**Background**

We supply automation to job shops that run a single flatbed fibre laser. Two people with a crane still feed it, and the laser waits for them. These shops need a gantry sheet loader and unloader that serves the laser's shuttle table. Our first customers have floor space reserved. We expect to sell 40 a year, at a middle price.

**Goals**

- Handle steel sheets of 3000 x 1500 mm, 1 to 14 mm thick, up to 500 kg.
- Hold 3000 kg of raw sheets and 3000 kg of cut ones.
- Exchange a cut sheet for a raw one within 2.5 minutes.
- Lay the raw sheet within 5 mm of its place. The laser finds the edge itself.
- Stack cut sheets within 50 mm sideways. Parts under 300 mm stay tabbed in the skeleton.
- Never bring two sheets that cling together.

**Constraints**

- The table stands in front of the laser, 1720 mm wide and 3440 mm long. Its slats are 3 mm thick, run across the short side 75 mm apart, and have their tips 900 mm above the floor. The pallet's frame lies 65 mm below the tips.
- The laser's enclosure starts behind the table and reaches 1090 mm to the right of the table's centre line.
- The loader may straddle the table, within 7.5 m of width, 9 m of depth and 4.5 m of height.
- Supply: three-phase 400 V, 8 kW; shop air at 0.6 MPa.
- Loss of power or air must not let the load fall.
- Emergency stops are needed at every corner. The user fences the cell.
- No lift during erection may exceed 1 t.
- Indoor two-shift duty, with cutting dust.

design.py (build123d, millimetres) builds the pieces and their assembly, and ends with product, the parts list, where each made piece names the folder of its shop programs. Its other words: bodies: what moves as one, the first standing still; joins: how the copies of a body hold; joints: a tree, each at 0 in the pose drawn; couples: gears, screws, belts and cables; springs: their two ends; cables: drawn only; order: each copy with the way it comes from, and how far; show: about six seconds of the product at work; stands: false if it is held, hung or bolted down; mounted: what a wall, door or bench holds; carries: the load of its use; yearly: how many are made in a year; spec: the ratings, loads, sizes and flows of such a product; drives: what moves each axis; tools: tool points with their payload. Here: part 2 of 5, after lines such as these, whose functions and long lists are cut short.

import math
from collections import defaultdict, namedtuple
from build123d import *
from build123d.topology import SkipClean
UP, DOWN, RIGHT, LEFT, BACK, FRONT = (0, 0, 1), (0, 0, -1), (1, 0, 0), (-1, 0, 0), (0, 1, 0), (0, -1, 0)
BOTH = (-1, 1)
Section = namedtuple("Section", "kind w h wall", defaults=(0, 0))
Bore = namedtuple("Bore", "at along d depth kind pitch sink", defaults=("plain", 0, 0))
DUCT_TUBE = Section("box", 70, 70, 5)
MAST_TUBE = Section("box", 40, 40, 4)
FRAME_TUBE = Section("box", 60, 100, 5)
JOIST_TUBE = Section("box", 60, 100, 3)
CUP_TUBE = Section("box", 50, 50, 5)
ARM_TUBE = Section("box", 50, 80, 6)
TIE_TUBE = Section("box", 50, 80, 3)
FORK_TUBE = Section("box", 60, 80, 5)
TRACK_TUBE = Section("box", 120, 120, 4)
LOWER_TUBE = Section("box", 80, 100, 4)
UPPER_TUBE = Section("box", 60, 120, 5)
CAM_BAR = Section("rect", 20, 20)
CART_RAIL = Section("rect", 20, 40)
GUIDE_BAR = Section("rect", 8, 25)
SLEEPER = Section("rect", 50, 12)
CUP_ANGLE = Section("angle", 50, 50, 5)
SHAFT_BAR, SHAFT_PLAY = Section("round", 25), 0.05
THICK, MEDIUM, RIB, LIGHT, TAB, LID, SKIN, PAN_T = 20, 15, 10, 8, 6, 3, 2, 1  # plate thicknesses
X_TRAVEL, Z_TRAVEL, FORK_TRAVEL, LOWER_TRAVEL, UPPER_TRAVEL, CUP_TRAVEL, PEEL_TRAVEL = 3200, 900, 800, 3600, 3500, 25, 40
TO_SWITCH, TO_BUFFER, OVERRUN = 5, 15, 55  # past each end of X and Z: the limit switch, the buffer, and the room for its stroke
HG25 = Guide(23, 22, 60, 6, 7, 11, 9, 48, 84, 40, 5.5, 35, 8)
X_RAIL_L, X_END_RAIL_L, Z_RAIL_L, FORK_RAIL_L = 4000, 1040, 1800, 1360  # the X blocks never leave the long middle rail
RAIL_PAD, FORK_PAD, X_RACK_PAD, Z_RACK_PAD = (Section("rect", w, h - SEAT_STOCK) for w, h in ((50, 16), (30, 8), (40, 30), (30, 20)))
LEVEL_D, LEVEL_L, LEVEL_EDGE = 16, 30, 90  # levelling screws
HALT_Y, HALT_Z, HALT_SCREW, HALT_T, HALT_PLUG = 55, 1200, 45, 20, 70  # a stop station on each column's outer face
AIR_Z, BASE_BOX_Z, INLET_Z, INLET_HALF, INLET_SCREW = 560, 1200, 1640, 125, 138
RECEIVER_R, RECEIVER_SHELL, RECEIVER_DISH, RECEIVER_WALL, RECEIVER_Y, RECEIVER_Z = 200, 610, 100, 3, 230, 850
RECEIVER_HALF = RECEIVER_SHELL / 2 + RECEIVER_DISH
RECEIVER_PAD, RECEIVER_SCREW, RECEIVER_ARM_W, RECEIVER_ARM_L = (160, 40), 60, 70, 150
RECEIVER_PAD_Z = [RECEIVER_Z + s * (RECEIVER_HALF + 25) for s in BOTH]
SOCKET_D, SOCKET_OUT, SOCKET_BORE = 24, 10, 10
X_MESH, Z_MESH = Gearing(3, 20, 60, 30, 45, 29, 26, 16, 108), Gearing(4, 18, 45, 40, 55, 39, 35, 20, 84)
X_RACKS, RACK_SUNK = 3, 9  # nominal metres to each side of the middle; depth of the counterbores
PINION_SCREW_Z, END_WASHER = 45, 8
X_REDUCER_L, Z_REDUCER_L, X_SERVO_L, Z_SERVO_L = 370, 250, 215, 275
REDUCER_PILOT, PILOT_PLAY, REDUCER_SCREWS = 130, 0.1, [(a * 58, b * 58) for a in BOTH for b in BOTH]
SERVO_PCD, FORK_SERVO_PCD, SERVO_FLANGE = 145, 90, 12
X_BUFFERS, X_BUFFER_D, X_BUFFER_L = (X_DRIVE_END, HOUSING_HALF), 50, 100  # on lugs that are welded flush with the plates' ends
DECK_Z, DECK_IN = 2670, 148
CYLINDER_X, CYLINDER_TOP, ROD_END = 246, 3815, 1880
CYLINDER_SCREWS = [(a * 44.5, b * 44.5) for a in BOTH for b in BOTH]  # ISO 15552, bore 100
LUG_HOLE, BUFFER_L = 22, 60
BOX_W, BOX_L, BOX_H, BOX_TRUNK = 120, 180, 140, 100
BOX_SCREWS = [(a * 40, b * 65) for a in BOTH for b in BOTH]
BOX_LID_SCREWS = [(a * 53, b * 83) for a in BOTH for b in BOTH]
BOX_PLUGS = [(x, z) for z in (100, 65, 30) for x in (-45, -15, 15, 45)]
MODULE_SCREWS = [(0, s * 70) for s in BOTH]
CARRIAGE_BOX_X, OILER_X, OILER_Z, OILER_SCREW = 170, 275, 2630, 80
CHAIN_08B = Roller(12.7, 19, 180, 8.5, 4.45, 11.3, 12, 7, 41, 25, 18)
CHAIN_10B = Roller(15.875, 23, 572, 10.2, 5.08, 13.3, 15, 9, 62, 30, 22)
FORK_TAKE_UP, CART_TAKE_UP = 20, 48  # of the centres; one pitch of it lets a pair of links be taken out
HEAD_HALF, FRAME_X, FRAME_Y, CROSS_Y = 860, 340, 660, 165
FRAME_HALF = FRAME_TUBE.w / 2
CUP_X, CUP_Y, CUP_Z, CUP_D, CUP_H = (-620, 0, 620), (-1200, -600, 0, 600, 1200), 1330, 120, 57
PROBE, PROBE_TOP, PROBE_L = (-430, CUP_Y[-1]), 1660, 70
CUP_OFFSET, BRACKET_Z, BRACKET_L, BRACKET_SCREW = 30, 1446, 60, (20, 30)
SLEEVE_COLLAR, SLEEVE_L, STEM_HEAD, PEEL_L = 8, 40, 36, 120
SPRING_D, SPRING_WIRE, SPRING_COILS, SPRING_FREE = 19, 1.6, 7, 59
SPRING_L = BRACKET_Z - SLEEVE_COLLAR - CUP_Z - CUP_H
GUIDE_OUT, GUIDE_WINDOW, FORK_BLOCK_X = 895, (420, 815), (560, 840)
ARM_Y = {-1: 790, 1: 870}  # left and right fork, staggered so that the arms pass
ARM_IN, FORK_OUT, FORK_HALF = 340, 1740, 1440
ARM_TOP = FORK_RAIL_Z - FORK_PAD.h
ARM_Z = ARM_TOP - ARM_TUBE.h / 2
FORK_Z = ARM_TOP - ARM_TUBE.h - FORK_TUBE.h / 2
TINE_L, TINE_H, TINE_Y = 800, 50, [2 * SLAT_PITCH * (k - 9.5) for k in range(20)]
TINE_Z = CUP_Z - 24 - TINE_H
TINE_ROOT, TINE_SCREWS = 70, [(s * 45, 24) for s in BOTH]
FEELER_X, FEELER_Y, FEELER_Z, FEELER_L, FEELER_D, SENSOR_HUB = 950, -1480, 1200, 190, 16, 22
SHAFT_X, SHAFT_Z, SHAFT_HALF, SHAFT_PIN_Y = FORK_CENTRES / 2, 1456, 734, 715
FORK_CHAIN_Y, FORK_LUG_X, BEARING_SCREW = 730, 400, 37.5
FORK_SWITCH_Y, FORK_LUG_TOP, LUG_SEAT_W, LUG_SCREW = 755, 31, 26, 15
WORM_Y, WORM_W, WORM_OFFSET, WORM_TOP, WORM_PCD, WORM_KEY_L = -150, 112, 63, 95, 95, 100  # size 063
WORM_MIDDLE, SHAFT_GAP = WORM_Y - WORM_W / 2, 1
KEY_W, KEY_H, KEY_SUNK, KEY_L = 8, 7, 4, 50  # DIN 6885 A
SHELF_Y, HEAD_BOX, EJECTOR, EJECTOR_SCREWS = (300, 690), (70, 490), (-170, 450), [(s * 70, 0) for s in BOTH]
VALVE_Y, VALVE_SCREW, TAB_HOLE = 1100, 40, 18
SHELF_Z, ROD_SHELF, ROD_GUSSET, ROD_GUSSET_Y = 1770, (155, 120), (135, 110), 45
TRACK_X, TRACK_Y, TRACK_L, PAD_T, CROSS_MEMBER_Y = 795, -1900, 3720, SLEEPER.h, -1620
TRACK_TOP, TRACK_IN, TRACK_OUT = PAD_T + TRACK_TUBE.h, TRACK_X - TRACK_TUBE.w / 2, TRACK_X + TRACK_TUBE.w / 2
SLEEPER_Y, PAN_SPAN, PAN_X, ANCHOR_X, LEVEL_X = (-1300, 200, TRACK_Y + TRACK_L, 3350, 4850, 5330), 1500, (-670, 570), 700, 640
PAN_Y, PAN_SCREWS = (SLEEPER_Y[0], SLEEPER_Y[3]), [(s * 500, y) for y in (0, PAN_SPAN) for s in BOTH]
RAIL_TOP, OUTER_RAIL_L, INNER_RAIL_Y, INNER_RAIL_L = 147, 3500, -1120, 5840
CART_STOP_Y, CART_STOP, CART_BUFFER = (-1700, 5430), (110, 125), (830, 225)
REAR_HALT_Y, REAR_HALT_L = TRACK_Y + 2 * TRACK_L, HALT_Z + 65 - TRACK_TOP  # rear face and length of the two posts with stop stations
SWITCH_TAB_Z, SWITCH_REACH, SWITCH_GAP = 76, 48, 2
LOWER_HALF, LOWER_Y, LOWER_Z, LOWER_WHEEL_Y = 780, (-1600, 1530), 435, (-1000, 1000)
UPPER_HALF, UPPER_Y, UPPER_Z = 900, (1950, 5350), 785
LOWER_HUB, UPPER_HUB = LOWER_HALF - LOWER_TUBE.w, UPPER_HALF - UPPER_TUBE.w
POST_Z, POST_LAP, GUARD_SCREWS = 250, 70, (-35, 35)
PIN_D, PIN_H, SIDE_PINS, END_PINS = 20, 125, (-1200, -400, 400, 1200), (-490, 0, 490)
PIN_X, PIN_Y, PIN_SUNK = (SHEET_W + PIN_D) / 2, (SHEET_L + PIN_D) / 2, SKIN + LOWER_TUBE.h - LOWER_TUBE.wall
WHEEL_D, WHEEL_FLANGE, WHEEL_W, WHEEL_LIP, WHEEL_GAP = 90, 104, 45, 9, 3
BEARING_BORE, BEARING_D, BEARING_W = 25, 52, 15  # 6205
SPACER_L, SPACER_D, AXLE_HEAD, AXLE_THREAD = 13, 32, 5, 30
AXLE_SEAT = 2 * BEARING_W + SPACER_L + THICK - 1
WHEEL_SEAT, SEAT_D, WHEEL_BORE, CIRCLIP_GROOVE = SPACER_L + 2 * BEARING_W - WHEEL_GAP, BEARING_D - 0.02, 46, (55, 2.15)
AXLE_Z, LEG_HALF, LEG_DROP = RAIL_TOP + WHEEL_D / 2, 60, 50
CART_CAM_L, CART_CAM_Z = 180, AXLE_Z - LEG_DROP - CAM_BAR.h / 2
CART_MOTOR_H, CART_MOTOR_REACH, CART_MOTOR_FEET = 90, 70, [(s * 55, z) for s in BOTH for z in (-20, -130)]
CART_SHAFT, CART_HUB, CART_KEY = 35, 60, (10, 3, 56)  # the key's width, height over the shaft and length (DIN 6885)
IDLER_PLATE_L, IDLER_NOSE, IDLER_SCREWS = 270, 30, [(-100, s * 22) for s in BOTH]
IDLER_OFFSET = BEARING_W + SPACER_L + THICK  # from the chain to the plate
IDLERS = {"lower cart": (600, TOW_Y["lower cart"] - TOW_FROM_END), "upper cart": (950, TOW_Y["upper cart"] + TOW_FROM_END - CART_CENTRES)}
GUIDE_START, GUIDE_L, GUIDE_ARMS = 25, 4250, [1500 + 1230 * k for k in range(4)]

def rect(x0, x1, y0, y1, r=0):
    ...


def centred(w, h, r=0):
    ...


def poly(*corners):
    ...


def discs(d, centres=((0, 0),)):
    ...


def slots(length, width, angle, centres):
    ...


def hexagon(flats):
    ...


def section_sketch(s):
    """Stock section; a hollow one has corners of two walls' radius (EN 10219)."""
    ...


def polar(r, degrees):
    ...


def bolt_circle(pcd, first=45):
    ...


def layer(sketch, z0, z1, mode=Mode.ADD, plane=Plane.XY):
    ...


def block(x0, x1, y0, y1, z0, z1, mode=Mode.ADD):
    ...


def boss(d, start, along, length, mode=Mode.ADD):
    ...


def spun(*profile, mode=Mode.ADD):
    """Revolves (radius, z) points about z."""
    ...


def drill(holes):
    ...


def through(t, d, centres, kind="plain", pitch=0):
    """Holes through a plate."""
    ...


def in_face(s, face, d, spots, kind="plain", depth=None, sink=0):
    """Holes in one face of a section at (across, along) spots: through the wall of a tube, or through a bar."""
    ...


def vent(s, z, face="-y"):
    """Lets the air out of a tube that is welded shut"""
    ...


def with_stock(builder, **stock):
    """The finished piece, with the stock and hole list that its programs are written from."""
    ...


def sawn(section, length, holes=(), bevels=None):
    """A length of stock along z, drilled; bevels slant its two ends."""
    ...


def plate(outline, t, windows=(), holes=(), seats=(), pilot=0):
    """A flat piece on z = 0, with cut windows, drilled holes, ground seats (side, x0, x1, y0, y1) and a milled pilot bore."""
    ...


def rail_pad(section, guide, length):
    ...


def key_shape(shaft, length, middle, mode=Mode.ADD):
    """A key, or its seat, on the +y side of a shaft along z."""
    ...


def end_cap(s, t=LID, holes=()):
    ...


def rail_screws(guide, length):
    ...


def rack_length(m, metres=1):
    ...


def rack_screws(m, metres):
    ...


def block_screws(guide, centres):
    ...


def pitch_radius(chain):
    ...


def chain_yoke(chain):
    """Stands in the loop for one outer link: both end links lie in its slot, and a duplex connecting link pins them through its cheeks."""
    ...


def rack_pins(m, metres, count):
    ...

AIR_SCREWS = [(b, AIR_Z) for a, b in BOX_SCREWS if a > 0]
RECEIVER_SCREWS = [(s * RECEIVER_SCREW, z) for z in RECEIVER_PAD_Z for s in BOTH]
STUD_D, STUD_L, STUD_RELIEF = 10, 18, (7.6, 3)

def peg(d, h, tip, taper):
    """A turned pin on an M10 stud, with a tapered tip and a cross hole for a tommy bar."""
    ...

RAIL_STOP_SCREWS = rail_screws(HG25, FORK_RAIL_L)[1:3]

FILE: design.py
def sensor_tab(reach, width):
    return plate(rect(0, reach + 16, -width / 2, width / 2), TAB, holes=through(TAB, 12, [(reach, 0)], "tap", 1))


def make_nozzle_tab():
    return sensor_tab(TAB_HOLE, 36)


def make_cup_bracket():
    across, up = BRACKET_SCREW
    screws = [Bore((0, up, BRACKET_L / 2 + s * across), RIGHT, 5.5, CUP_ANGLE.wall) for s in BOTH]
    return sawn(CUP_ANGLE, BRACKET_L, screws + [Bore((CUP_OFFSET, 0, BRACKET_L / 2), BACK, 21, CUP_ANGLE.wall)])


def make_cup_spring():
    with BuildPart() as spring:
        boss(SPRING_D, (0, 0, 0), UP, SPRING_L)
        boss(SPRING_D - 2 * SPRING_WIRE, (0, 0, 0), UP, SPRING_L, Mode.SUBTRACT)
    return spring.part


def make_worm_box_plate():
    return plate(rect(-60, SHAFT_X - FRAME_X - FRAME_HALF, -48, 48), RIB, [discs(50)], through(RIB, 9, bolt_circle(WORM_PCD)))


GROUND_SHAFT = Section("round", SHAFT_BAR.w - SHAFT_PLAY)


def sprocket_pin(side):
    return Bore((0, SHAFT_BAR.w / 2, SHAFT_HALF + side * SHAFT_PIN_Y), FRONT, 8, SHAFT_BAR.w, "ream")


def make_fork_shaft():
    """The return shaft, with a cross pin for each sprocket."""
    return sawn(GROUND_SHAFT, 2 * SHAFT_HALF, [sprocket_pin(s) for s in BOTH])


def drive_shaft(side):
    """From a sprocket to the middle of the worm wheel's hollow shaft, where it slides onto its half of the key."""
    middle = SHAFT_HALF - side * WORM_MIDDLE
    length, holes = middle - SHAFT_GAP, [sprocket_pin(-1)]
    with BuildPart() as shaft:
        layer(section_sketch(GROUND_SHAFT), 0, length)
        key_shape(SHAFT_BAR.w, WORM_KEY_L, middle, Mode.SUBTRACT)
        drill(holes)
    return with_stock(shaft, section=GROUND_SHAFT, length=length, holes=holes, bevels=None, slot=(KEY_W, SHAFT_BAR.w / 2 - KEY_SUNK, middle - WORM_KEY_L / 2))


def make_front_drive_shaft():
    return drive_shaft(-1)


def make_rear_drive_shaft():
    return drive_shaft(1)


# Forks
def make_fork_beam():
    return sawn(FORK_TUBE, 2 * FORK_HALF, vent(FORK_TUBE, FORK_HALF))


def make_fork_beam_cap():
    return end_cap(FORK_TUBE)


def make_tine():
    """Its tip is tapered from below, and led in on top. The play of its two screws lets the tip be levelled by 4 mm each way."""
    outline = poly((-TINE_ROOT, 0), (TINE_L - 120, 0), (TINE_L, TINE_H - 16), (TINE_L, TINE_H - 6), (TINE_L - 30, TINE_H), (-TINE_ROOT, TINE_H))
    return plate(outline, RIB, holes=through(RIB, 10.5, TINE_SCREWS))


def make_tine_cleat():
    """Straddles the fork beam from below, and so leads the tine's moment into both its side walls."""
    seat, ear = FORK_Z - FORK_TUBE.h / 2 - TINE_Z, TINE_ROOT - FORK_TUBE.w
    outline = poly((-TINE_ROOT, 0), (62, 0), (62, TINE_H - 4), (ear, TINE_H - 4), (ear, seat + 30), (-TINE_ROOT, seat + 30))
    notch = rect(-FORK_TUBE.w - 0.2, 0.2, seat, seat + FORK_TUBE.h, 1.6 * FORK_TUBE.wall)
    return plate(outline, RIB, [notch], through(RIB, 10, TINE_SCREWS, "tap"))


def make_fork_arm():
    return sawn(ARM_TUBE, FORK_OUT - ARM_IN, vent(ARM_TUBE, 200))


def make_fork_rail_pad():
    return rail_pad(FORK_PAD, HG25, FORK_RAIL_L)


def make_fork_arm_cap():
    return end_cap(ARM_TUBE)


def make_left_fork_tie():
    return sawn(TIE_TUBE, 2 * ARM_Y[-1] - ARM_TUBE.w, vent(TIE_TUBE, 100, "+x"))


def make_right_fork_tie():
    return sawn(TIE_TUBE, 2 * ARM_Y[1] - ARM_TUBE.w, vent(TIE_TUBE, 100, "+x"))


def make_upper_chain_lug():
    """From the left fork's arm, past the shafts' ends, to the yoke in the upper run; the origin is in the chain's plane, level with the shafts."""
    arm, seat = ARM_Y[-1] - ARM_TUBE.w / 2 - FORK_CHAIN_Y, pitch_radius(CHAIN_08B) - CHAIN_08B.lift
    cheek, clear = CHAIN_08B.yoke / 2, SHAFT_HALF + 3 - FORK_CHAIN_Y
    return plate(poly((arm, -50), (arm, FORK_LUG_TOP), (cheek, FORK_LUG_TOP), (cheek, seat), (clear, seat), (clear, -10), (20, -24), (20, -50)), THICK)


LUG_SCREWS = [(ARM_Y[1] - (ARM_TUBE.w + LUG_SEAT_W) / 2, ARM_Z + s * LUG_SCREW) for s in BOTH]  # y, z


def make_lug_seat():
    return plate(centred(LUG_SEAT_W, ARM_TUBE.h - 4 * ARM_TUBE.wall), THICK, holes=through(THICK, 10, [(0, s * LUG_SCREW) for s in BOTH], "tap"))


def make_lower_chain_lug():
    """From a seat on the right fork's arm, under the left fork's, to the yoke in the lower run; it is screwed on once the fork is in."""
    arm, seat = ARM_Y[1] - ARM_TUBE.w / 2 - FORK_CHAIN_Y, -pitch_radius(CHAIN_08B) - CHAIN_08B.lift
    under, inner = ARM_TOP - ARM_TUBE.h - SHAFT_Z - 4, arm - LUG_SEAT_W
    outline = poly((-18, under - 22), (arm - 1, under - 22), (arm - 1, 0), (inner, 0), (inner, under), (28, under), (18, seat), (-18, seat))
    return plate(outline, THICK, holes=through(THICK, 10.5, [(y - FORK_CHAIN_Y, z - SHAFT_Z) for y, z in LUG_SCREWS]))


def make_fork_chain_yoke():
    return chain_yoke(CHAIN_08B)


# Track
def make_track_beam():
    # Two lengths a side, butt welded, as the saw takes 6 m
    return sawn(TRACK_TUBE, TRACK_L, vent(TRACK_TUBE, TRACK_L / 2))


def make_track_cap():
    return end_cap(TRACK_TUBE)


def make_cross_member():
    return sawn(TRACK_TUBE, 2 * TRACK_IN, vent(TRACK_TUBE, TRACK_IN))


def make_stop_tie():
    return sawn(MAST_TUBE, 2 * TRACK_IN, vent(MAST_TUBE, TRACK_IN))


def make_sleeper():
    """With holes for two M16 anchors and two levelling screws."""
    anchors = in_face(SLEEPER, "+y", 18, [(0, TRACK_OUT + s * ANCHOR_X) for s in BOTH])
    levelling = in_face(SLEEPER, "+y", LEVEL_D, [(0, TRACK_OUT + s * LEVEL_X) for s in BOTH], "tap")
    return sawn(SLEEPER, 2 * TRACK_OUT, anchors + levelling + in_face(SLEEPER, "+y", 5, [(0, TRACK_OUT + x) for x, _ in PAN_SCREWS[:2]], "tap"))


def make_track_shoe():
    return plate(centred(TRACK_TUBE.w, TRACK_TUBE.w, 5), PAD_T)


def make_inner_rail():
    return sawn(CART_RAIL, INNER_RAIL_L)


def make_outer_rail():
    return sawn(CART_RAIL, OUTER_RAIL_L)


def motor_plate(outline):
    """The origin is under the motor's axis, in its front face."""
    return plate(outline, PAD_T, [discs(18, [(-215, s * 100) for s in BOTH])], through(PAD_T, 8, [(z, y) for y, z in CART_MOTOR_FEET], "tap"))


def make_lower_motor_plate():
    return motor_plate(rect(-245, TRACK_X - IDLERS["lower cart"][0] + CART_MOTOR_REACH, -125, 125, 5))


def make_upper_motor_plate():
    return motor_plate(rect(-245, 10, -230, 125, 5))


def make_idler_plate():
    """Slotted for the slide's two screws and its axle's nut."""
    ways = [Pos(-CART_TAKE_UP / 2, 0) * slots(CART_TAKE_UP + width, width, 0, spots) for width, spots in ((15, IDLER_SCREWS), (42, [(0, 0)]))]
    return plate(rect(-IDLER_PLATE_L, 55, -58, 58, 3), THICK, ways)


def make_idler_slide():
    holes = through(THICK, BEARING_BORE, [(0, 0)], "ream") + through(THICK, 12, IDLER_SCREWS, "tap")
    return plate(rect(IDLER_SCREWS[0][0] - 18, IDLER_NOSE, -40, 40, 3), THICK, holes=holes)


def make_idler_stub():
    return sawn(FRAME_TUBE, IDLERS["upper cart"][0] + IDLER_OFFSET - TRACK_OUT, vent(FRAME_TUBE, 60))


def make_chain_guide():
    """The rollers of a cart chain's lower run ride on its edge."""
    return sawn(GUIDE_BAR, GUIDE_L)


def make_guide_arm():
    return sawn(SLEEPER, IDLERS["upper cart"][0] + 20 - TRACK_X)


def make_cart_cam():
    """One on each cart, lower than all else over the switches. At either end the first switch that it covers slows the cart,
    the second stops it, and both stay covered while it is parked."""
    return sawn(CAM_BAR, CART_CAM_L)


def make_cart_stop():
    w, h = CART_STOP
    outline = poly((-w / 2, 0), (w / 2, 0), (w / 2, h - 15), (w / 2 - 15, h), (15 - w / 2, h), (-w / 2, h - 15))
    return plate(outline, MEDIUM, holes=through(MEDIUM, 10, [(CART_BUFFER[0] - TRACK_X, CART_BUFFER[1] - TRACK_TOP)], "tap"))


def make_halt_post():
    """At each rear corner of the track, for a stop station."""
    return sawn(CUP_TUBE, REAR_HALT_L, in_face(CUP_TUBE, "+y", 5, [(0, HALT_Z - TRACK_TOP + s * HALT_SCREW) for s in BOTH], "tap"))


def make_cart_switch_tab():
    return sensor_tab(SWITCH_REACH, 50)


def make_floor_pan():
    return plate(rect(*PAN_X, -50, PAN_SPAN + 50, 20), PAN_T, [discs(6, PAN_SCREWS), discs(24, [(-LEVEL_X, y) for y in (0, PAN_SPAN)])])


# Carts
DECK_PINS = [(PIN_X, y) for y in SIDE_PINS] + [(x, PIN_Y) for x in END_PINS]


def pin_sockets(spots):
    """A pin stands in the upper wall, and is bolted to the lower one."""
    return in_face(LOWER_TUBE, "+y", PIN_D + 0.5, spots) + in_face(LOWER_TUBE, "-y", STUD_D + 0.5, spots)


def make_lower_side_tube():
    pins = [(LOWER_HALF - LOWER_TUBE.w / 2 - PIN_X, y - LOWER_Y[0] - LID) for y in SIDE_PINS]
    return sawn(LOWER_TUBE, LOWER_Y[1] - LOWER_Y[0] - 2 * LID, pin_sockets(pins))


def make_lower_tube_cap():
    return end_cap(LOWER_TUBE)


def make_lower_pin_tube():
    return sawn(LOWER_TUBE, 2 * LOWER_HUB, pin_sockets([(PIN_Y - LOWER_Y[1] + LOWER_TUBE.w / 2, LOWER_HUB + x) for x in END_PINS]))


def make_lower_joist():
    return sawn(JOIST_TUBE, 2 * LOWER_HUB, vent(JOIST_TUBE, 100))


def make_lower_deck():
    return plate(rect(-LOWER_HALF, LOWER_HALF, *LOWER_Y, 5), SKIN, [discs(PIN_D + 4, DECK_PINS)])


def leg(top):
    return plate(rect(-LEG_HALF, LEG_HALF, -LEG_DROP, top - AXLE_Z, 3), THICK, holes=through(THICK, BEARING_BORE, [(0, 0)], "ream"))


def make_lower_leg():
    return leg(LOWER_Z - 20)


TOW_SEAT = pitch_radius(CHAIN_10B) + CHAIN_10B.lift


def make_lower_tow_lug():
    """The origin is in the chain's plane, level with the sprockets."""
    reach = LOWER_HUB - THICK - IDLERS["lower cart"][0]
    return plate(poly((-22, TOW_SEAT), (reach, TOW_SEAT), (reach, TOW_SEAT + 80), (-22, TOW_SEAT + 30)), THICK)


def make_locating_pin():
    return peg(PIN_D, PIN_SUNK + PIN_H, 10, 15)


def make_upper_side_tube():
    return sawn(UPPER_TUBE, UPPER_Y[1] - UPPER_Y[0] - 2 * LID, vent(UPPER_TUBE, 500))


def make_upper_tube_cap():
    return end_cap(UPPER_TUBE)


def make_upper_joist():
    return sawn(JOIST_TUBE, 2 * UPPER_HUB, vent(JOIST_TUBE, 100))


def make_upper_deck():
    return plate(rect(-UPPER_HALF, UPPER_HALF, 0, UPPER_Y[1] - UPPER_Y[0], 5), LID)


def make_upper_post():
    return sawn(UPPER_TUBE, UPPER_Z - LID - UPPER_TUBE.h - POST_Z, in_face(UPPER_TUBE, "+x", 5, [(y, POST_LAP / 2) for y in GUARD_SCREWS], "tap"))


def make_upper_leg():
    return leg(POST_Z + POST_LAP)


def make_wheel_guard():
    """Covers the wheel's outer side."""
    screws = [(y, POST_Z + POST_LAP / 2 - AXLE_Z) for y in GUARD_SCREWS]
    return plate(rect(-LEG_HALF, LEG_HALF, -LEG_DROP, POST_Z + POST_LAP - AXLE_Z, 3), RIB, holes=through(RIB, 5.5, screws))


def make_upper_tow_lug():
    post = UPPER_HALF - IDLERS["upper cart"][0]
    return plate(poly((-22, TOW_SEAT), (22, TOW_SEAT), (22, 130), (post, 238), (post - 50, 238), (post - 50, 150)), THICK)


def make_cart_chain_yoke():
    return chain_yoke(CHAIN_10B)


def make_cart_wheel():
    """N7 seat for two 6205 bearings with C3 play, between a shoulder and a DIN 472 circlip."""
    tread, flange, seat = WHEEL_D / 2, WHEEL_FLANGE / 2, SEAT_D / 2
    groove_d, groove_w = CIRCLIP_GROOVE
    with BuildPart() as wheel:
        spun((0, 0), (flange - 1, 0), (flange, 1), (flange, WHEEL_LIP - 1), (tread, WHEEL_LIP + 1), (tread, WHEEL_W - 1), (tread - 1, WHEEL_W), (0, WHEEL_W))
        spun((0, 0), (seat + 1, 0), (seat, 1), (seat, WHEEL_SEAT), (0, WHEEL_SEAT), mode=Mode.SUBTRACT)
        boss(WHEEL_BORE, (0, 0, 0), UP, WHEEL_W, Mode.SUBTRACT)
        boss(groove_d, (0, 0, WHEEL_SEAT - 2 * BEARING_W), DOWN, groove_w, Mode.SUBTRACT)
    return wheel.part


AXLE_D, AXLE_RELIEF = BEARING_BORE - 0.01, (16.4, 4)


def make_wheel_axle():
    """Its head clamps the inner rings and the spacer against the leg."""
    seat, end = AXLE_D / 2, -AXLE_SEAT - AXLE_THREAD
    neck, groove = AXLE_RELIEF
    with BuildPart() as axle:
        spun((0, 0), (SPACER_D / 2, 0), (SPACER_D / 2, AXLE_HEAD - 0.5), (SPACER_D / 2 - 0.5, AXLE_HEAD), (0, AXLE_HEAD))
        spun((0, 0), (seat, 0), (seat, 1 - AXLE_SEAT), (seat - 1, -AXLE_SEAT), (0, -AXLE_SEAT))
        spun((0, -AXLE_SEAT), (neck / 2, -AXLE_SEAT), (neck / 2, -AXLE_SEAT - groove), (10, -AXLE_SEAT - groove), (10, end + 2), (8, end), (0, end))
        drill(holes := [Bore((s * 8, 0, AXLE_HEAD), DOWN, 5, 6, "blind") for s in BOTH])  # for a pin spanner
    return with_stock(axle, holes=holes)


def make_wheel_spacer():
    """Faced to suit, it sets the flange 2 mm off the rail."""
    bore = BEARING_BORE + 0.2
    with BuildPart() as ring:
        boss(SPACER_D, (0, 0, 0), UP, SPACER_L)
        chamfer(ring.edges().sort_by(Axis.Z)[-1], 0.5)
        boss(bore, (0, 0, 0), UP, SPACER_L, Mode.SUBTRACT)
    return with_stock(ring, bore=bore, outside=SPACER_D, length=SPACER_L)


# Bought guides, racks and drives, to catalogue sizes
def rail_section(g, play=0):
    half, waist = g.w / 2 + play, g.w / 2 - 3 + play
    side = [(half, 0), (half, 0.3 * g.h), (waist, 0.4 * g.h), (waist, 0.6 * g.h), (half, 0.7 * g.h), (half, g.h - 2), (half - 2, g.h + play)]
    return poly(*side, *[(-x, y) for x, y in reversed(side)])


def make_rail(g, length):
    with BuildPart() as rail:
        layer(rail_section(g), 0, length)
        drill([Bore((0, g.h, z), FRONT, g.hole, g.h) for z in rail_screws(g, length)])
        drill([Bore((0, g.h, z), FRONT, g.bore, g.sunk) for z in rail_screws(g, length)])
    return rail.part


def block_threads(g):
    return [Bore((x, g.height, z), FRONT, g.screw, g.tapped) for x, z in block_screws(g, [(0, 0)])]


def make_guide_block(g):
    with BuildPart() as runner:
        layer(rect(-g.block_w / 2, g.block_w / 2, g.lift, g.height), -0.36 * g.block_l, 0.36 * g.block_l)
        layer(rect(1 - g.block_w / 2, g.block_w / 2 - 1, g.lift, g.height - 4, 3), -g.block_l / 2, g.block_l / 2)  # end caps and wipers
        layer(rail_section(g, 0.05), -g.block_l, g.block_l, Mode.SUBTRACT)
        drill(block_threads(g))
    return runner.part


def make_rack(m, metres):
    """Along x, with its pitch line on y = 0 and its teeth toward -y."""
    pitch, slope, root, length = math.pi * m.module, math.tan(math.radians(20)), 1.25 * m.module, rack_length(m, metres)
    tip_half, root_half = pitch / 4 - m.module * slope, pitch / 4 + root * slope
    tooth = ((-root_half, root), (-tip_half, -m.module), (tip_half, -m.module), (root_half, root))
    teeth = [((k + 0.5) * pitch + x, y) for k in range(metres * m.rack_teeth) for x, y in tooth]
    with BuildPart() as rack:
        layer(poly((0, m.back), (0, root), *teeth, (length, root), (length, m.back)), 0, m.side)
        drill(through(m.side, 9, [(x, m.screw_y) for x in rack_screws(m, metres)]))
        drill(through(m.side, 8, [(x, m.screw_y) for x in rack_pins(m, metres, 4)]))
        drill([Bore((x, m.screw_y, m.side), DOWN, 14, RACK_SUNK) for x in rack_screws(m, metres)])
    return rack.part


def pinion_sketch(m, backlash=0.15):
    radius, step = m.module * m.teeth / 2, 360 / m.teeth
    base, root, tip = radius * math.cos(math.radians(20)), radius - 1.25 * m.module, radius + m.module

    def half(r):
        unrolled, at_pitch = (math.tan(a) - a for a in (math.acos(min(base / r, 1)), math.radians(20)))
        return math.degrees((math.pi * m.module / 2 - backlash) / (2 * radius) + at_pitch - unrolled)

    with BuildSketch() as sketch:
        with BuildLine():
            for k in range(m.teeth):
                angle = 90 + step * k
                for s in BOTH:
                    Line(*(polar(r, angle + s * half(r)) for r in (root, base)))
                    ThreePointArc(*(polar(r, angle + s * half(r)) for r in (base, radius, tip)))
                Line(polar(tip, angle - half(tip)), polar(tip, angle + half(tip)))
                Line(polar(root, angle + half(root)), polar(root, angle + step - half(root)))
        make_face()
    return sketch.sketch


def spline_sketch(teeth=18):
    """DIN 5480 40 x 2 x 18, drawn with straight flanks"""
    tip, step = Z_MESH.bore / 2 - 0.2, 360 / teeth
    return poly(*[polar(r, step * (k + part)) for k in range(teeth) for r, part in ((tip - 2, -0.33), (tip, -0.17), (tip, 0.17), (tip - 2, 0.33))])

PINION_THREADS = [Bore((0, 26, PINION_SCREW_Z), FRONT, 6, 8)]


def make_key(shaft, length):
    with BuildPart() as key:
        key_shape(shaft, length, 0)
    return key.part


def keyway(shaft):
    """In a hub, on its +y side."""
    return rect(-KEY_W / 2, KEY_W / 2, 0, shaft / 2 - KEY_SUNK + KEY_H + 0.3)


def pinion_blank(m):
    layer(pinion_sketch(m), 0, m.side + 1)
    boss(m.module * (m.teeth - 3) + 1, (0, 0, m.hub), DOWN, m.hub - m.side - 1)


def make_pinion():
    with BuildPart() as pinion:
        pinion_blank(X_MESH)
        boss(X_MESH.bore, (0, 0, 0), UP, X_MESH.hub, Mode.SUBTRACT)
        layer(keyway(X_MESH.bore), 0, X_MESH.hub, Mode.SUBTRACT)
        drill(PINION_THREADS)
    return pinion.part


def make_splined_pinion():
    with BuildPart() as pinion:
        pinion_blank(Z_MESH)
        layer(spline_sketch(), 0, Z_MESH.hub, Mode.SUBTRACT)
    return pinion.part


def reducer_threads(length, first):
    return [Bore((x, y, 0), UP, 10, 18) for x, y in REDUCER_SCREWS] + [Bore((x, y, length), DOWN, 8, 16) for x, y in bolt_circle(SERVO_PCD, first)]


def hub_screw(length, y=8):
    return 19, y, length - 30


def hub_threads(length):
    return [Bore(hub_screw(length, -1), FRONT, 6, 16)]


def make_reducer_case(m, length, body, first):
    """Planetary reducer, frame 142: output pilot 130, and an adapter for a 130 servo flange."""
    with BuildPart() as case:
        layer(centred(142, 142, 8), 0, 20)
        boss(REDUCER_PILOT - 0.03, (0, 0, 0), DOWN, 12)
        boss(body, (0, 0, 20), UP, length - 100)
        for z in range(45, length - 95, 60):
            boss(body + 16, (0, 0, z), UP, 22)  # ring gear collars
        boss(84, (0, 0, length), DOWN, 80)
        layer(Rot(0, 0, first - 45) * centred(130, 130, 14), length - 20, length)
        boss(110, (0, 0, length), DOWN, 6, Mode.SUBTRACT)
        boss(116, (0, 0, 30), UP, length - 120, Mode.SUBTRACT)
        boss(m.journal + 0.1, (0, 0, -12), UP, 42, Mode.SUBTRACT)
        boss(45.1, (0, 0, 0), UP, length, Mode.SUBTRACT)
        boss(64, (0, 0, length), DOWN, 52, Mode.SUBTRACT)
        boss(12, hub_screw(length), BACK, 60, Mode.SUBTRACT)  # for the key to the hub's screw
        drill(reducer_threads(length, first))
    return case.part


def end_thread(m):
    """In the shaft's end, which stands back in the pinion so that the washer clamps the hub."""
    return [Bore((0, 0, 1), UP, 10, 26)]


def make_reducer_output(m, reach, splined=False):
    """Shaft and planet carrier; the pinion's end is on z = 0."""
    with BuildPart() as shaft:
        spun((0, m.hub), (m.journal / 2, m.hub), (m.journal / 2, reach + 30.2), (55, reach + 30.2), (55, reach + 90), (0, reach + 90))
        if splined:
            layer(spline_sketch(), 1, m.hub)
        else:
            spun((0, 1), (m.bore / 2 - 1, 1), (m.bore / 2, 2), (m.bore / 2, m.hub), (0, m.hub))
            key_shape(m.bore, KEY_L, m.hub / 2, Mode.SUBTRACT)
        drill(end_thread(m))
    return shaft.part


def make_reducer_input(length):
    """Sun shaft, with the slit hub that clamps the motor's shaft."""
    with BuildPart() as sun:
        spun((0, 90.5), (14, 90.5), (14, length - 85), (22.5, length - 85), (22.5, length - 50), (30, length - 50), (30, length - 10), (0, length - 10))
        boss(22, (0, 0, length), DOWN, 57, Mode.SUBTRACT)
        block(0, 31, -1, 1, length - 57, length, Mode.SUBTRACT)
        drill([Bore(hub_screw(length), FRONT, 6.6, 8), Bore(hub_screw(length), BACK, 11, 25), *hub_threads(length)])
    return sun.part


Servo = namedtuple("Servo", "side length pilot pcd hole shaft reach encoder key", defaults=[0])
X_SERVO = Servo(130, X_SERVO_L, 110, SERVO_PCD, 9, 22, 55, (85, 50))
Z_SERVO = X_SERVO._replace(length=Z_SERVO_L)
FORK_SERVO = Servo(80, 155, 70, FORK_SERVO_PCD, 6.6, 19, 35, (60, 25), key=6)


def servo_plugs(m):
    """Power and encoder socket; both face +y."""
    return (0, m.side / 2 + 18, m.length - 25), (0, m.encoder[0] / 2 + 16, m.length + m.encoder[1] / 2)


def make_servo_stator(m):
    """Flange, stator and brake housing with relieved corners, encoder cap and two sockets."""
    with BuildPart() as case:
        layer(centred(m.side, m.side, m.side / 9), 0, m.length)
        layer(discs(m.side * 0.3, bolt_circle(m.pcd + m.side * 0.15)), SERVO_FLANGE, m.length, Mode.SUBTRACT)
        boss(m.pilot, (0, 0, 0), DOWN, 3)
        boss(m.encoder[0], (0, 0, m.length), UP, m.encoder[1])
        chamfer(case.edges().sort_by(Axis.Z)[-1], 4)
        for plug, d in zip(servo_plugs(m), (26, 18)):
            boss(d, plug, FRONT, 22)
        boss(m.side * 0.55, (0, 0, 20), UP, m.length - 40, Mode.SUBTRACT)
        boss(m.shaft + 0.1, (0, 0, -3), UP, m.length + 18, Mode.SUBTRACT)
        drill(through(SERVO_FLANGE, m.hole, bolt_circle(m.pcd)))
    return case.part


def make_servo_rotor(m):
    with BuildPart() as rotor:
        spun((0, -m.reach), (m.shaft / 2 - 1, -m.reach), (m.shaft / 2, 1 - m.reach), (m.shaft / 2, m.length + 14), (0, m.length + 14))
        boss(m.side * 0.55 - 1, (0, 0, 20.2), UP, m.length - 80)  # magnets
        boss(m.side * 0.5, (0, 0, m.length - 20.2), DOWN, 8)  # brake disc
        if m.key:
            block(0, m.shaft / 2 + 2.5, -m.key / 2, m.key / 2, 3 - m.reach, -7)
    return rotor.part


WORM_THREADS = [Bore((x, 0, z), FRONT, 8, 14) for x, z in bolt_circle(WORM_PCD)]
WORM_THREADS += [Bore((x - WORM_OFFSET, y - WORM_W / 2, WORM_TOP), DOWN, 6, 10) for x, y in bolt_circle(FORK_SERVO_PCD)]
WORM_L = 155


def make_worm_case():
    """Size 063 worm reducer; the origin is on the output axis, in the mounting face."""
    with BuildPart() as case:
        layer(rect(-102, 72, -72, 72, 14), 5, WORM_W - 5, plane=Plane.XZ)
        boss(116, (0, 0, 0), FRONT, WORM_W)
        boss(60, (-WORM_OFFSET, -WORM_W / 2, 0), UP, WORM_TOP)
        layer(Pos(-WORM_OFFSET, -WORM_W / 2) * centred(80, 80, 8), WORM_TOP - 12, WORM_TOP)
        boss(FORK_SERVO.pilot, (-WORM_OFFSET, -WORM_W / 2, WORM_TOP), DOWN, 4, Mode.SUBTRACT)
        boss(28.1, (-WORM_OFFSET, -WORM_W / 2, WORM_TOP), DOWN, WORM_L, Mode.SUBTRACT)
        boss(42.1, (-WORM_OFFSET, -WORM_W / 2, WORM_TOP - 24.9), DOWN, 12.2, Mode.SUBTRACT)
        boss(45.1, (0, 0, 0), FRONT, WORM_W, Mode.SUBTRACT)
        boss(104, (0, 12.2 - WORM_W / 2, 0), FRONT, 24.4, Mode.SUBTRACT)
        drill(WORM_THREADS)
    return case.part


def make_worm_wheel():
    """On its hollow shaft, 25 H8 with a keyway (DIN 6885), flush with the case."""
    with BuildPart() as wheel:
        boss(45, (0, 0, 0), FRONT, WORM_W)
        boss(97, (0, 12 - WORM_W / 2, 0), FRONT, 24)
        boss(SHAFT_BAR.w, (0, 0, 0), FRONT, WORM_W, Mode.SUBTRACT)
        layer(keyway(SHAFT_BAR.w), 0, WORM_W, Mode.SUBTRACT, Plane.XZ)
    return wheel.part


def make_worm():
    with BuildPart() as worm:
        boss(28, (0, 0, -5), DOWN, WORM_L - 5.2)
        boss(42, (0, 0, -25), DOWN, 12)  # thrust bearing
        boss(FORK_SERVO.shaft, (0, 0, 0), DOWN, FORK_SERVO.reach + 2, Mode.SUBTRACT)
        block(0, FORK_SERVO.shaft / 2 + 2.8, -FORK_SERVO.key / 2, FORK_SERVO.key / 2, -FORK_SERVO.reach, 0, Mode.SUBTRACT)
    return worm.part


def sprocket_rim(chain):
    """The toothed disc, about z = 0."""
    layer(discs(2 * chain.tip), -chain.tooth / 2, chain.tooth / 2)
    seats = [polar(pitch_radius(chain) + 1, 360 * k / chain.teeth) for k in range(chain.teeth)]
    layer(discs(chain.roller + 2, seats), -chain.tooth / 2, chain.tooth / 2, Mode.SUBTRACT)


def make_fork_sprocket():
    with BuildPart() as sprocket:
        sprocket_rim(CHAIN_08B)
        boss(44, (0, 0, 0), DOWN, 24)
        boss(SHAFT_BAR.w, (0, 0, 5), DOWN, 30, Mode.SUBTRACT)
        boss(8, (0, 25, SHAFT_PIN_Y - FORK_CHAIN_Y), FRONT, 50, Mode.SUBTRACT)
    return sprocket.part


CART_KEY_TOP = CART_SHAFT / 2 + CART_KEY[1]
CART_SPROCKET_THREADS = [Bore((0, 32, -CART_HUB / 2), FRONT, 6, 11.5)]


def make_cart_sprocket():
    with BuildPart() as sprocket:
        sprocket_rim(CHAIN_10B)
        boss(64, (0, 0, 0), DOWN, CART_HUB)
        boss(CART_SHAFT, (0, 0, 5), DOWN, CART_HUB + 5, Mode.SUBTRACT)
        block(-CART_KEY[0] / 2, CART_KEY[0] / 2, 0, CART_KEY_TOP + 0.3, -CART_HUB, 5, Mode.SUBTRACT)
        drill(CART_SPROCKET_THREADS)
    return sprocket.part


def make_idler_sprocket():
    """With the outer rings of its two bearings."""
    with BuildPart() as sprocket:
        sprocket_rim(CHAIN_10B)
        layer(discs(70), -BEARING_W, BEARING_W)
        layer(discs(33.7), -BEARING_W, BEARING_W, Mode.SUBTRACT)
    return sprocket.part


def make_ring(bore, outside, width):
    with BuildPart() as ring:
        boss(outside, (0, 0, 0), UP, width)
        boss(bore, (0, 0, 0), UP, width, Mode.SUBTRACT)
    return ring.part


def make_bearing_ring(bore, outside):
    with BuildPart() as ring:
        add(make_ring(bore, outside, BEARING_W))
        chamfer([edge for edge in ring.edges().filter_by(GeomType.CIRCLE) if round(2 * edge.radius) in (BEARING_BORE, BEARING_D)], 1)
    return ring.part


def make_roller_chain(chain, centres, yokes):
    """The loop along x about z, with the bushes of two end links in every yoke (x, run)."""
    # The links between are drawn as a band of the inner links' width
    def oval(r):
        return slots(centres + 2 * r, 2 * r, 0, [(0, 0)])

    radius, between, half = pitch_radius(chain), chain.tooth / 2 + 0.3, chain.inner / 2
    bushes = [(x + s * chain.pitch / 2, run * radius) for x, run in yokes for s in BOTH]
    with BuildPart() as loop:
        layer(oval(radius + chain.height / 2), -half, half)
        layer(oval(radius + chain.height), -between, between, Mode.SUBTRACT)
        layer(oval(radius + chain.roller / 2), -between, between)
        layer(oval(radius - chain.height / 2), -half, half, Mode.SUBTRACT)
        layer(oval(chain.tip + 0.1), -between, between, Mode.SUBTRACT)
        layer(discs(chain.roller - 0.2, bushes), -between, between)
        layer(discs(chain.pin + 0.05, bushes), -half, half, Mode.SUBTRACT)
    return loop.part


def make_tow_link(chain):
    """Duplex connecting link, closed by its spring clip; along z, with its pins along x."""
    inside = chain.yoke / 2 + 0.1
    with BuildPart() as link:
        layer(discs(chain.pin, [(0, s * chain.pitch / 2) for s in BOTH]), -inside - 3, inside + 3, plane=Plane.YZ)
        for s in BOTH:
            layer(slots(chain.pitch + chain.height - 1, chain.height - 1, 90, [(0, 0)]), *sorted((s * inside, s * (inside + 1.5))), plane=Plane.YZ)
        layer(slots(chain.pitch + chain.roller, chain.roller, 90, [(0, 0)]), inside + 1.5, inside + 2.2, plane=Plane.YZ)
    return link.part


def make_flange_bearing():
    """UFL005: two bolts at 75."""
    with BuildPart() as housing:
        layer(slots(95, 24, 0, [(0, 0)]), 0, 8)
        boss(58, (0, 0, 0), UP, 16)
        boss(34.1, (0, 0, 0), UP, 16, Mode.SUBTRACT)
        drill(through(8, 9, [(s * BEARING_SCREW, 0) for s in BOTH]))
    return housing.part


INSERT_THREADS = [Bore((0, -20, 22), BACK, 6, 8)]


def make_bearing_insert():
    with BuildPart() as insert:
        spun((12.5, 1), (17, 1), (17, 16.5), (20, 16.5), (20, 28), (12.5, 28))
        drill(INSERT_THREADS)
    return insert.part


CART_MOTOR_PLUG = (0, 105, -215)


def make_cart_motor():
    """Foot-mounted helical gear motor, shaft height 90; its axis is z, and y is up."""
    base = -CART_MOTOR_H
    with BuildPart() as case:
        block(-68, 68, base, base + 15, -145, -5)
        layer(rect(-44, 44, base + 5, 60, 20), -150, 0)
        spun((0, -150), (66, -150), (66, -330), (70, -330), (70, -430), (55, -445), (0, -445))  # motor, brake and fan cowl
        layer(rect(-45, 45, 50, CART_MOTOR_PLUG[1], 6), -270, -175)
        boss(42.1, (0, 0, 0), DOWN, 100, Mode.SUBTRACT)
        drill([Bore((x, base, z), BACK, 9, 15) for x, z in CART_MOTOR_FEET])
    return case.part


def make_cart_motor_shaft():
    """35 x 70, with its key."""
    shoulder, r = CART_MOTOR_REACH - CART_HUB, CART_SHAFT / 2
    with BuildPart() as shaft:
        spun((0, -99.8), (21, -99.8), (21, shoulder), (r, shoulder), (r, shoulder + 69), (r - 1, shoulder + 70), (0, shoulder + 70))
        block(-CART_KEY[0] / 2, CART_KEY[0] / 2, 0, CART_KEY_TOP, shoulder + 5, shoulder + 5 + CART_KEY[2])
    return shaft.part


# Bought pneumatics
CYLINDER_THREADS = [Bore((x, y, 0), UP, 10, 18) for x, y in CYLINDER_SCREWS]
CYLINDER_PORT, CYLINDER_STROKE, CYLINDER_CAP, PISTON_L = (0, 75, 31), 1050, 30, 40


def make_balance_barrel():
    top = CYLINDER_TOP - DECK_Z
    with BuildPart() as barrel:
        layer(centred(114, 114, 10), 0, 45)
        spun((0, -10), (27.5, -10), (27.5, 0), (53, 0), (53, top - 35), (63, top - 22), (63, top - 6), (57, top), (0, top))
        boss(24, CYLINDER_PORT, FRONT, 20)  # G1/2 fitting
        boss(100, (0, 0, top - CYLINDER_CAP), DOWN, CYLINDER_STROKE + PISTON_L, Mode.SUBTRACT)
        boss(25.1, (0, 0, -10), UP, 40, Mode.SUBTRACT)
        boss(10, CYLINDER_PORT, FRONT, 40, Mode.SUBTRACT)
        boss(10, (0, 0, top), DOWN, 35, Mode.SUBTRACT)  # breather
        drill(CYLINDER_THREADS)
    return barrel.part


def make_balance_rod():
    top = CYLINDER_TOP - CYLINDER_CAP - OVERRUN - ROD_END
    with BuildPart() as rod:
        spun((0, -20), (10, -20), (10, 16), (12.5, 16), (12.5, top - PISTON_L), (49.95, top - PISTON_L), (49.95, top), (0, top))
    return rod.part


def make_floating_joint():
    """M20 x 1.5 socket above the ball, M20 stud below the flange."""
    top = ROD_END - SHELF_Z
    with BuildPart() as joint:
        spun((0, -42), (10, -42), (10, 0), (28, 0), (28, 8), (11, 20), (11, 50), (0, 50))
        with Locations((0, 0, 60)):
            Sphere(27)
        layer(hexagon(30), 75, top)
        boss(20, (0, 0, top), DOWN, 24, Mode.SUBTRACT)
    return joint.part


G_QUARTER = (13.157, 1.337)


def make_suction_cup():
    """Lip on z = 0; a G1/4 socket in its fitting."""
    r = CUP_D / 2
    with BuildPart() as cup:
        with BuildSketch(Plane.XZ):
            with BuildLine():
                ThreePointArc((r, 0), (r - 18, 26), (14, 40))
                Polyline((14, 40), (3, 40), (3, 28), (10, 28))
                ThreePointArc((10, 28), (r - 23, 19), (r - 5, 0))
                Line((r - 5, 0), (r, 0))
            make_face()
        revolve(axis=Axis.Z)
        layer(hexagon(22), 40, CUP_H)
        boss(G_QUARTER[0], (0, 0, CUP_H), DOWN, 13, Mode.SUBTRACT)
        boss(6, (0, 0, CUP_H), DOWN, 30, Mode.SUBTRACT)
    return cup.part


def make_cup_sleeve():
    with BuildPart() as sleeve:
        layer(hexagon(27), -SLEEVE_COLLAR, 0)
        boss(20, (0, 0, 0), UP, SLEEVE_L)
        boss(14.6, (0, 0, -SLEEVE_COLLAR), UP, SLEEVE_L + SLEEVE_COLLAR, Mode.SUBTRACT)
    return sleeve.part


def hollow_stem(head):
    """A tube from the cup's G1/4 socket to a hose head at that height above the bracket."""
    low, thread = CUP_Z + CUP_H - BRACKET_Z, G_QUARTER[0] / 2
    spun((3, low - 10), (thread, low - 10), (thread, low), (7.25, low), (7.25, head), (9.5, head), (9.5, head + STEM_HEAD), (3, head + STEM_HEAD))


def make_cup_stem():
    with BuildPart() as stem:
        hollow_stem(SLEEVE_L)
    return stem.part


def make_peel_barrel():
    with BuildPart() as barrel:
        spun((7.3, -14), (10, -14), (10, CUP_ANGLE.wall), (18, CUP_ANGLE.wall), (18, PEEL_L), (7.3, PEEL_L))
        boss(32, (0, 0, 30), UP, PEEL_TRAVEL + 15, Mode.SUBTRACT)
    return barrel.part


def make_peel_rod():
    with BuildPart() as rod:
        hollow_stem(PEEL_L + 2)
        spun((7, 30), (15.95, 30), (15.95, 45), (7, 45))
    return rod.part


EJECTOR_PORTS = [(x, -60, 62) for x in (-38, 0, 38)]


def make_ejector_block():
    """Three ejectors, each with its valve, filter, check valve and vacuum switch, on one base."""
    with BuildPart() as manifold:
        layer(centred(160, 110, 5), 0, 10)
        for x, y, z in EJECTOR_PORTS:
            layer(rect(x - 16, x + 16, -50, 50, 3), 10, 76)
            boss(16, (x, y, z), BACK, 120)
        drill(through(10, 5.5, EJECTOR_SCREWS))
    return manifold.part


def make_peel_valve():
    with BuildPart() as valve:
        layer(centred(50, 100, 4), 0, 10)
        layer(centred(50, 56, 4), 10, 45)
        boss(32, (0, 0, 45), UP, 35)
        drill(through(10, 4.5, [(0, s * VALVE_SCREW) for s in BOTH]))
    return valve.part


def make_air_nozzle():
    with BuildPart() as nozzle:
        spun((0, -35), (8, -35), (8, 0), (6, 0), (6, 20), (0, 20))
        boss(5, (0, 0, 20), DOWN, 52, Mode.SUBTRACT)
        boss(3, (0, 0, -29), RIGHT, 10, Mode.SUBTRACT)
    return nozzle.part


RECEIVER_BACK = RECEIVER_Y + RECEIVER_R + SOCKET_OUT
RECEIVER_PORTS = {"Safety valve": ((0, RECEIVER_BACK, 1040), BACK), "Pressure switch": ((0, RECEIVER_BACK, 900), BACK),
                  "Drain valve": ((0, RECEIVER_Y, RECEIVER_Z - RECEIVER_HALF - SOCKET_OUT), DOWN)}
RECEIVER_THREADS = [Bore(at, tuple(-v for v in out), G_QUARTER[0], 14, "tap", G_QUARTER[1]) for at, out in RECEIVER_PORTS.values()]
RECEIVER_HOSES = {"feed": (0, RECEIVER_BACK, AIR_Z + 120), **{name: (s * 20, RECEIVER_BACK, 1110) for s, name in zip(BOTH, ("left air", "right air"))}}
PRESSURE_SWITCH_L = 70


def receiver_section(inset):
    """Half of the shell with its two dished ends, that far under the skin."""
    with BuildSketch() as sketch:
        Rectangle(2 * (RECEIVER_R - inset), RECEIVER_SHELL)
        with Locations(*[(0, s * RECEIVER_SHELL / 2) for s in BOTH]):
            Ellipse(RECEIVER_R - inset, RECEIVER_DISH - inset)
        split(bisect_by=Plane.YZ)
    return sketch.sketch


def make_air_receiver():
    """Upright, with a welded channel bracket on each end; the origin is in the face of its pads, at floor level."""
    middle = Plane((0, RECEIVER_Y, RECEIVER_Z), RIGHT, FRONT)
    axis = Axis(middle.origin, UP)
    ports = RECEIVER_THREADS + [Bore(at, FRONT, SOCKET_BORE, 2 * SOCKET_OUT) for at in RECEIVER_HOSES.values()]  # G1/2 hose fittings
    with BuildPart() as tank:
        for s, z in zip(BOTH, RECEIVER_PAD_Z):
            seam, end, half = RECEIVER_Z + s * RECEIVER_SHELL / 2, z + s * RECEIVER_PAD[1] / 2, RECEIVER_ARM_W / 2
            cheek = poly((RIB, end), (RECEIVER_ARM_L, end), (RECEIVER_ARM_L, seam), (RECEIVER_ARM_L / 2, seam), (RIB, 2 * z - end))
            layer(cheek, -half, half, plane=Plane.YZ)
            block(TAB - half, half - TAB, RIB, RECEIVER_ARM_L, *sorted((seam, end - s * TAB)), Mode.SUBTRACT)
            layer(Pos(0, z) * centred(*RECEIVER_PAD, 5), -RIB, 0, plane=Plane.XZ)
        revolve(middle * receiver_section(0), axis)
        for port in ports:
            boss(SOCKET_D, port.at, port.along, port.depth)
        revolve(middle * receiver_section(RECEIVER_WALL), axis, mode=Mode.SUBTRACT)
        drill([Bore((x, 0, z), BACK, 11, RIB) for x, z in RECEIVER_SCREWS] + ports)
    return tank.part


def nipple():
    """A G1/4 stud under a hexagon."""
    boss(G_QUARTER[0], (0, 0, 0), DOWN, 10)
    layer(hexagon(20), 0, 10)


def make_safety_valve():
    with BuildPart() as valve:
        nipple()
        spun((0, 10), (9, 10), (9, 45), (4, 45), (4, 52), (0, 52))
        boss(7, (0, 0, -10), UP, 35, Mode.SUBTRACT)
        boss(6, (-10, 0, 20), RIGHT, 20, Mode.SUBTRACT)
    return valve.part


def make_pressure_switch():
    with BuildPart() as switch:
        nipple()
        spun((0, 10), (15, 10), (15, PRESSURE_SWITCH_L - 12), (6, PRESSURE_SWITCH_L - 12), (6, PRESSURE_SWITCH_L), (0, PRESSURE_SWITCH_L))
        boss(4, (0, 0, -10), UP, 20, Mode.SUBTRACT)
    return switch.part


def make_drain_valve():
    """Lets out the water, and is locked open to dump the balance air before work on the ram."""
    with BuildPart() as valve:
        nipple()
        spun((0, 10), (13, 10), (13, 40), (8, 40), (8, 65), (0, 65))
        boss(10, (0, 0, 25), BACK, 24)
        block(-8, 60, 24, 27, 18, 32)  # lever
        boss(8, (0, 0, -10), UP, 30, Mode.SUBTRACT)
    return valve.part


def make_air_unit():
    """Lockable shut-off valve, filter with a branch to the head, and high-relief precision regulator, on one bracket."""
    with BuildPart() as unit:
        block(-80, 80, 0, 4, -20, 20)
        block(-54, 54, 4, 64, -25, 25)
        boss(30, (-36, 36, 25), UP, 20)
        block(-41, -31, 14, 58, 45, 57)
        boss(44, (-10, 36, -25), DOWN, 100)
        boss(40, (27, 36, 25), UP, 55)
        boss(42, (27, 64, 0), BACK, 18)
        drill([Bore((x, 0, 0), BACK, 5.5, 4) for x, _ in AIR_SCREWS])
    return unit.part


def make_buffer():
    with BuildPart() as buffer:
        spun((0, -10), (5, -10), (5, 0), (20, 0), (20, BUFFER_L - 20), (12, BUFFER_L), (0, BUFFER_L))
    return buffer.part


def make_x_buffer():
    """Stops the loaded carriage from full speed."""
    with BuildPart() as buffer:
        boss(X_BUFFER_D, (0, 0, 0), UP, X_BUFFER_L)
        chamfer(buffer.edges().sort_by(Axis.Z)[-1], 3)
        boss(10, (0, 0, 0), DOWN, 10)
    return buffer.part


def make_fork_stop():
    with BuildPart() as stop:
        spun((0, -12), (3, -12), (3, 0), (15, 0), (15, 16), (13, 18), (0, 18))
    return stop.part


def make_rail_stop():
    """Lies on a fork's rail; its pad meets the inner block 3 mm past the open position."""
    end = FORK_BLOCK_X[0] - HG25.block_l / 2 - ARM_IN - 3
    with BuildPart() as stop:
        block(-HG25.w / 2, HG25.w / 2, HG25.h, HG25.h + TAB, RAIL_STOP_SCREWS[0] - 12, end - 10)
        block(-HG25.w / 2, HG25.w / 2, HG25.h, HG25.h + 14, end - 20, end)
        drill([Bore((0, HG25.h, z), BACK, 6.6, TAB) for z in RAIL_STOP_SCREWS])
    return stop.part


def make_probe_body():
    with BuildPart() as body:
        spun((5.05, -14), (10, -14), (10, CUP_ANGLE.wall), (14, CUP_ANGLE.wall), (14, PROBE_L), (5.05, PROBE_L))
    return body.part


def make_probe_rod():
    """Hangs on its collar, with its tip level with the cups' lips."""
    with BuildPart() as rod:
        boss(10, (0, 0, CUP_Z - BRACKET_Z), UP, PROBE_TOP - CUP_Z)
        boss(24, (0, 0, PROBE_L), UP, 14)
        boss(16, (0, 0, -14 - CUP_TRAVEL), DOWN, 8)
    return rod.part


def make_chain_arm_plug():
    """Pulls out, so that the lines can be led round the arm's corners."""
    inside = DUCT_TUBE.w - 2 * DUCT_TUBE.wall
    with BuildPart() as plug:
        layer(centred(DUCT_TUBE.w, DUCT_TUBE.h, 2 * DUCT_TUBE.wall), 0, LID)
        layer(centred(inside, inside, DUCT_TUBE.wall + 1) - centred(inside - 5, inside - 5, 3), -8, 0)
    return plug.part


def make_lubricator():
    """Oil pump and tank on a back plate; the origin is on the saddle's back."""
    with BuildPart() as pump:
        block(-45, 45, 0, 4, -90, 90)
        block(-42, 42, 4, 74, -70, -10)
        boss(68, (0, 39, -10), UP, 75)
        boss(62, (0, 39, -5), UP, 67, Mode.SUBTRACT)
        drill([Bore((0, 0, s * OILER_SCREW), BACK, 6.6, 4) for s in BOTH])
    return pump.part


# Bought electrics
BOX_THREADS = [Bore((x, y, BOX_H), DOWN, 4, 12) for x, y in BOX_LID_SCREWS] + [Bore((x, y, 14), DOWN, 4, 11) for x, y in MODULE_SCREWS]
PLUG_L = 20


def make_junction_box():
    """For 24 V only: M23 sockets for supply and fieldbus on its +x and -y walls, keyed M12 plugs on its +y wall."""
    with BuildPart() as box:
        layer(centred(BOX_W, BOX_L, 6), 0, BOX_H)
        layer(centred(BOX_W - 6, BOX_L - 6, 3), 4, BOX_H, Mode.SUBTRACT)
        layer(discs(12, BOX_LID_SCREWS), 4, BOX_H)
        layer(discs(12, MODULE_SCREWS), 4, 14)
        boss(26, (BOX_W / 2, 0, BOX_TRUNK), RIGHT, PLUG_L)
        boss(26, (0, -BOX_L / 2, BOX_TRUNK), FRONT, PLUG_L)
        layer(discs(15, BOX_PLUGS), -BOX_L / 2 - PLUG_L, -BOX_L / 2, plane=Plane.XZ)
        drill(BOX_THREADS + through(4, 5.5, BOX_SCREWS))
    return box.part


LANE, LAYER, INLET_DEPTH, INLET_GLANDS = 17, 10, 70, (-44, -18, 18, 44)
# Each line's diameter, and its lane and layer in the X chain: power to one side, air between it and the signals
LINES = {"fork power": (9, -2, -1), "X power": (12, -2, 1), "Z power": (12, -1, 1), "head air": (10, -1, -1), "bus": (10, 0, 1),
         "left air": (12, 0, -1), "right air": (12, 1, -1), "X encoder": (8, 1, 1), "Z encoder": (8, 2, 1), "fork encoder": (7, 2, -1)}
SERVO_LINES = [name for name in LINES if name.endswith(("power", "encoder"))]


def inlet_gland(name):
    _, lane, level = LINES[name]
    return 22 * lane, INLET_DEPTH / 2 + 1.5 * LAYER * level, INLET_HALF + PLUG_L


def make_inlet_box():
    """The cabinet's motor and encoder leads plug into its face; glands lead them on, up to the servos and down to the carts."""
    with BuildPart() as box:
        layer(rect(-60, 60, 0, INLET_DEPTH, 5), -INLET_HALF, INLET_HALF)
        offset(amount=-2, mode=Mode.SUBTRACT)
        block(-20, 20, 0, 4, -INLET_SCREW - 10, INLET_SCREW + 10)
        for x, count in ((-30, 5), (30, 3)):
            for k in range(count):
                boss(26, (x, INLET_DEPTH, 48 * (2 - k)), BACK, PLUG_L)
        for name in SERVO_LINES:
            boss(18, inlet_gland(name), DOWN, PLUG_L)
        for x in INLET_GLANDS:
            boss(18, (x, INLET_DEPTH / 2, -INLET_HALF), DOWN, PLUG_L)
        drill([Bore((0, 0, s * INLET_SCREW), BACK, 5.5, 4) for s in BOTH])
    return box.part


def make_stop_station():
    with BuildPart() as case:
        layer(centred(40, 110, 6), 0, HALT_T)
        boss(12, (0, HALT_PLUG, HALT_T / 2), FRONT, 16)
        drill(through(HALT_T, 5.5, [(0, s * HALT_SCREW) for s in BOTH]))
    return case.part


def make_stop_mushroom():
    with BuildPart() as button:
        spun((0, 0), (9, 0), (9, 10), (17, 10), (17, 17), (10, 22), (0, 22))
    return button.part


def make_box_lid(button=False):
    """With a 22 mm hole (IEC 60947-5-1) where it carries the stop button."""
    return plate(centred(BOX_W, BOX_L, 6), 4, [discs(4.5, BOX_LID_SCREWS)] + [discs(22.3)] * button)


def make_terminal_module():
    """Fieldbus coupler, input and output slices and spring terminals on a top-hat rail."""
    with BuildPart() as module:
        layer(centred(35, 156), 0, 4)
        for k in range(-4, 5):
            block(-32, 32, 13 * k - 6, 13 * k + 6, 4, 62 if k < 0 else 46)
        drill(through(4, 4.5, MODULE_SCREWS))
    return module.part


def make_stop_button():
    with BuildPart() as button:
        spun((0, -40), (11, -40), (11, 0), (15, 0), (15, 8), (9, 8), (9, 18), (20, 18), (20, 26), (12, 32), (0, 32))
    return button.part


EARTH_BARREL = (24, 0, 3.5)


def make_earth_lug():
    with BuildPart() as lug:
        layer(slots(24, 11, 0, [(6.5, 0)]) - discs(5.3), 0, 2)
        boss(6.5, EARTH_BARREL, LEFT, 14)
    return lug.part


SWITCH_L = 55


def make_proximity_switch():
    """M12 x 1; its face is on z = 0, its plug at the top."""
    with BuildPart() as switch:
        spun((0, 0), (6, 0), (6, SWITCH_L - 8), (4.5, SWITCH_L - 8), (4.5, SWITCH_L), (0, SWITCH_L))
    return switch.part


def make_beam_sensor():
    with BuildPart() as sensor:
        layer(centred(70, 24, 6), -16, 0)
        spun((0, 0), (12, 0), (12, SENSOR_HUB), (0, SENSOR_HUB))
        boss(FEELER_D, (0, 0, SENSOR_HUB), DOWN, SENSOR_HUB + 2, Mode.SUBTRACT)
    return sensor.part
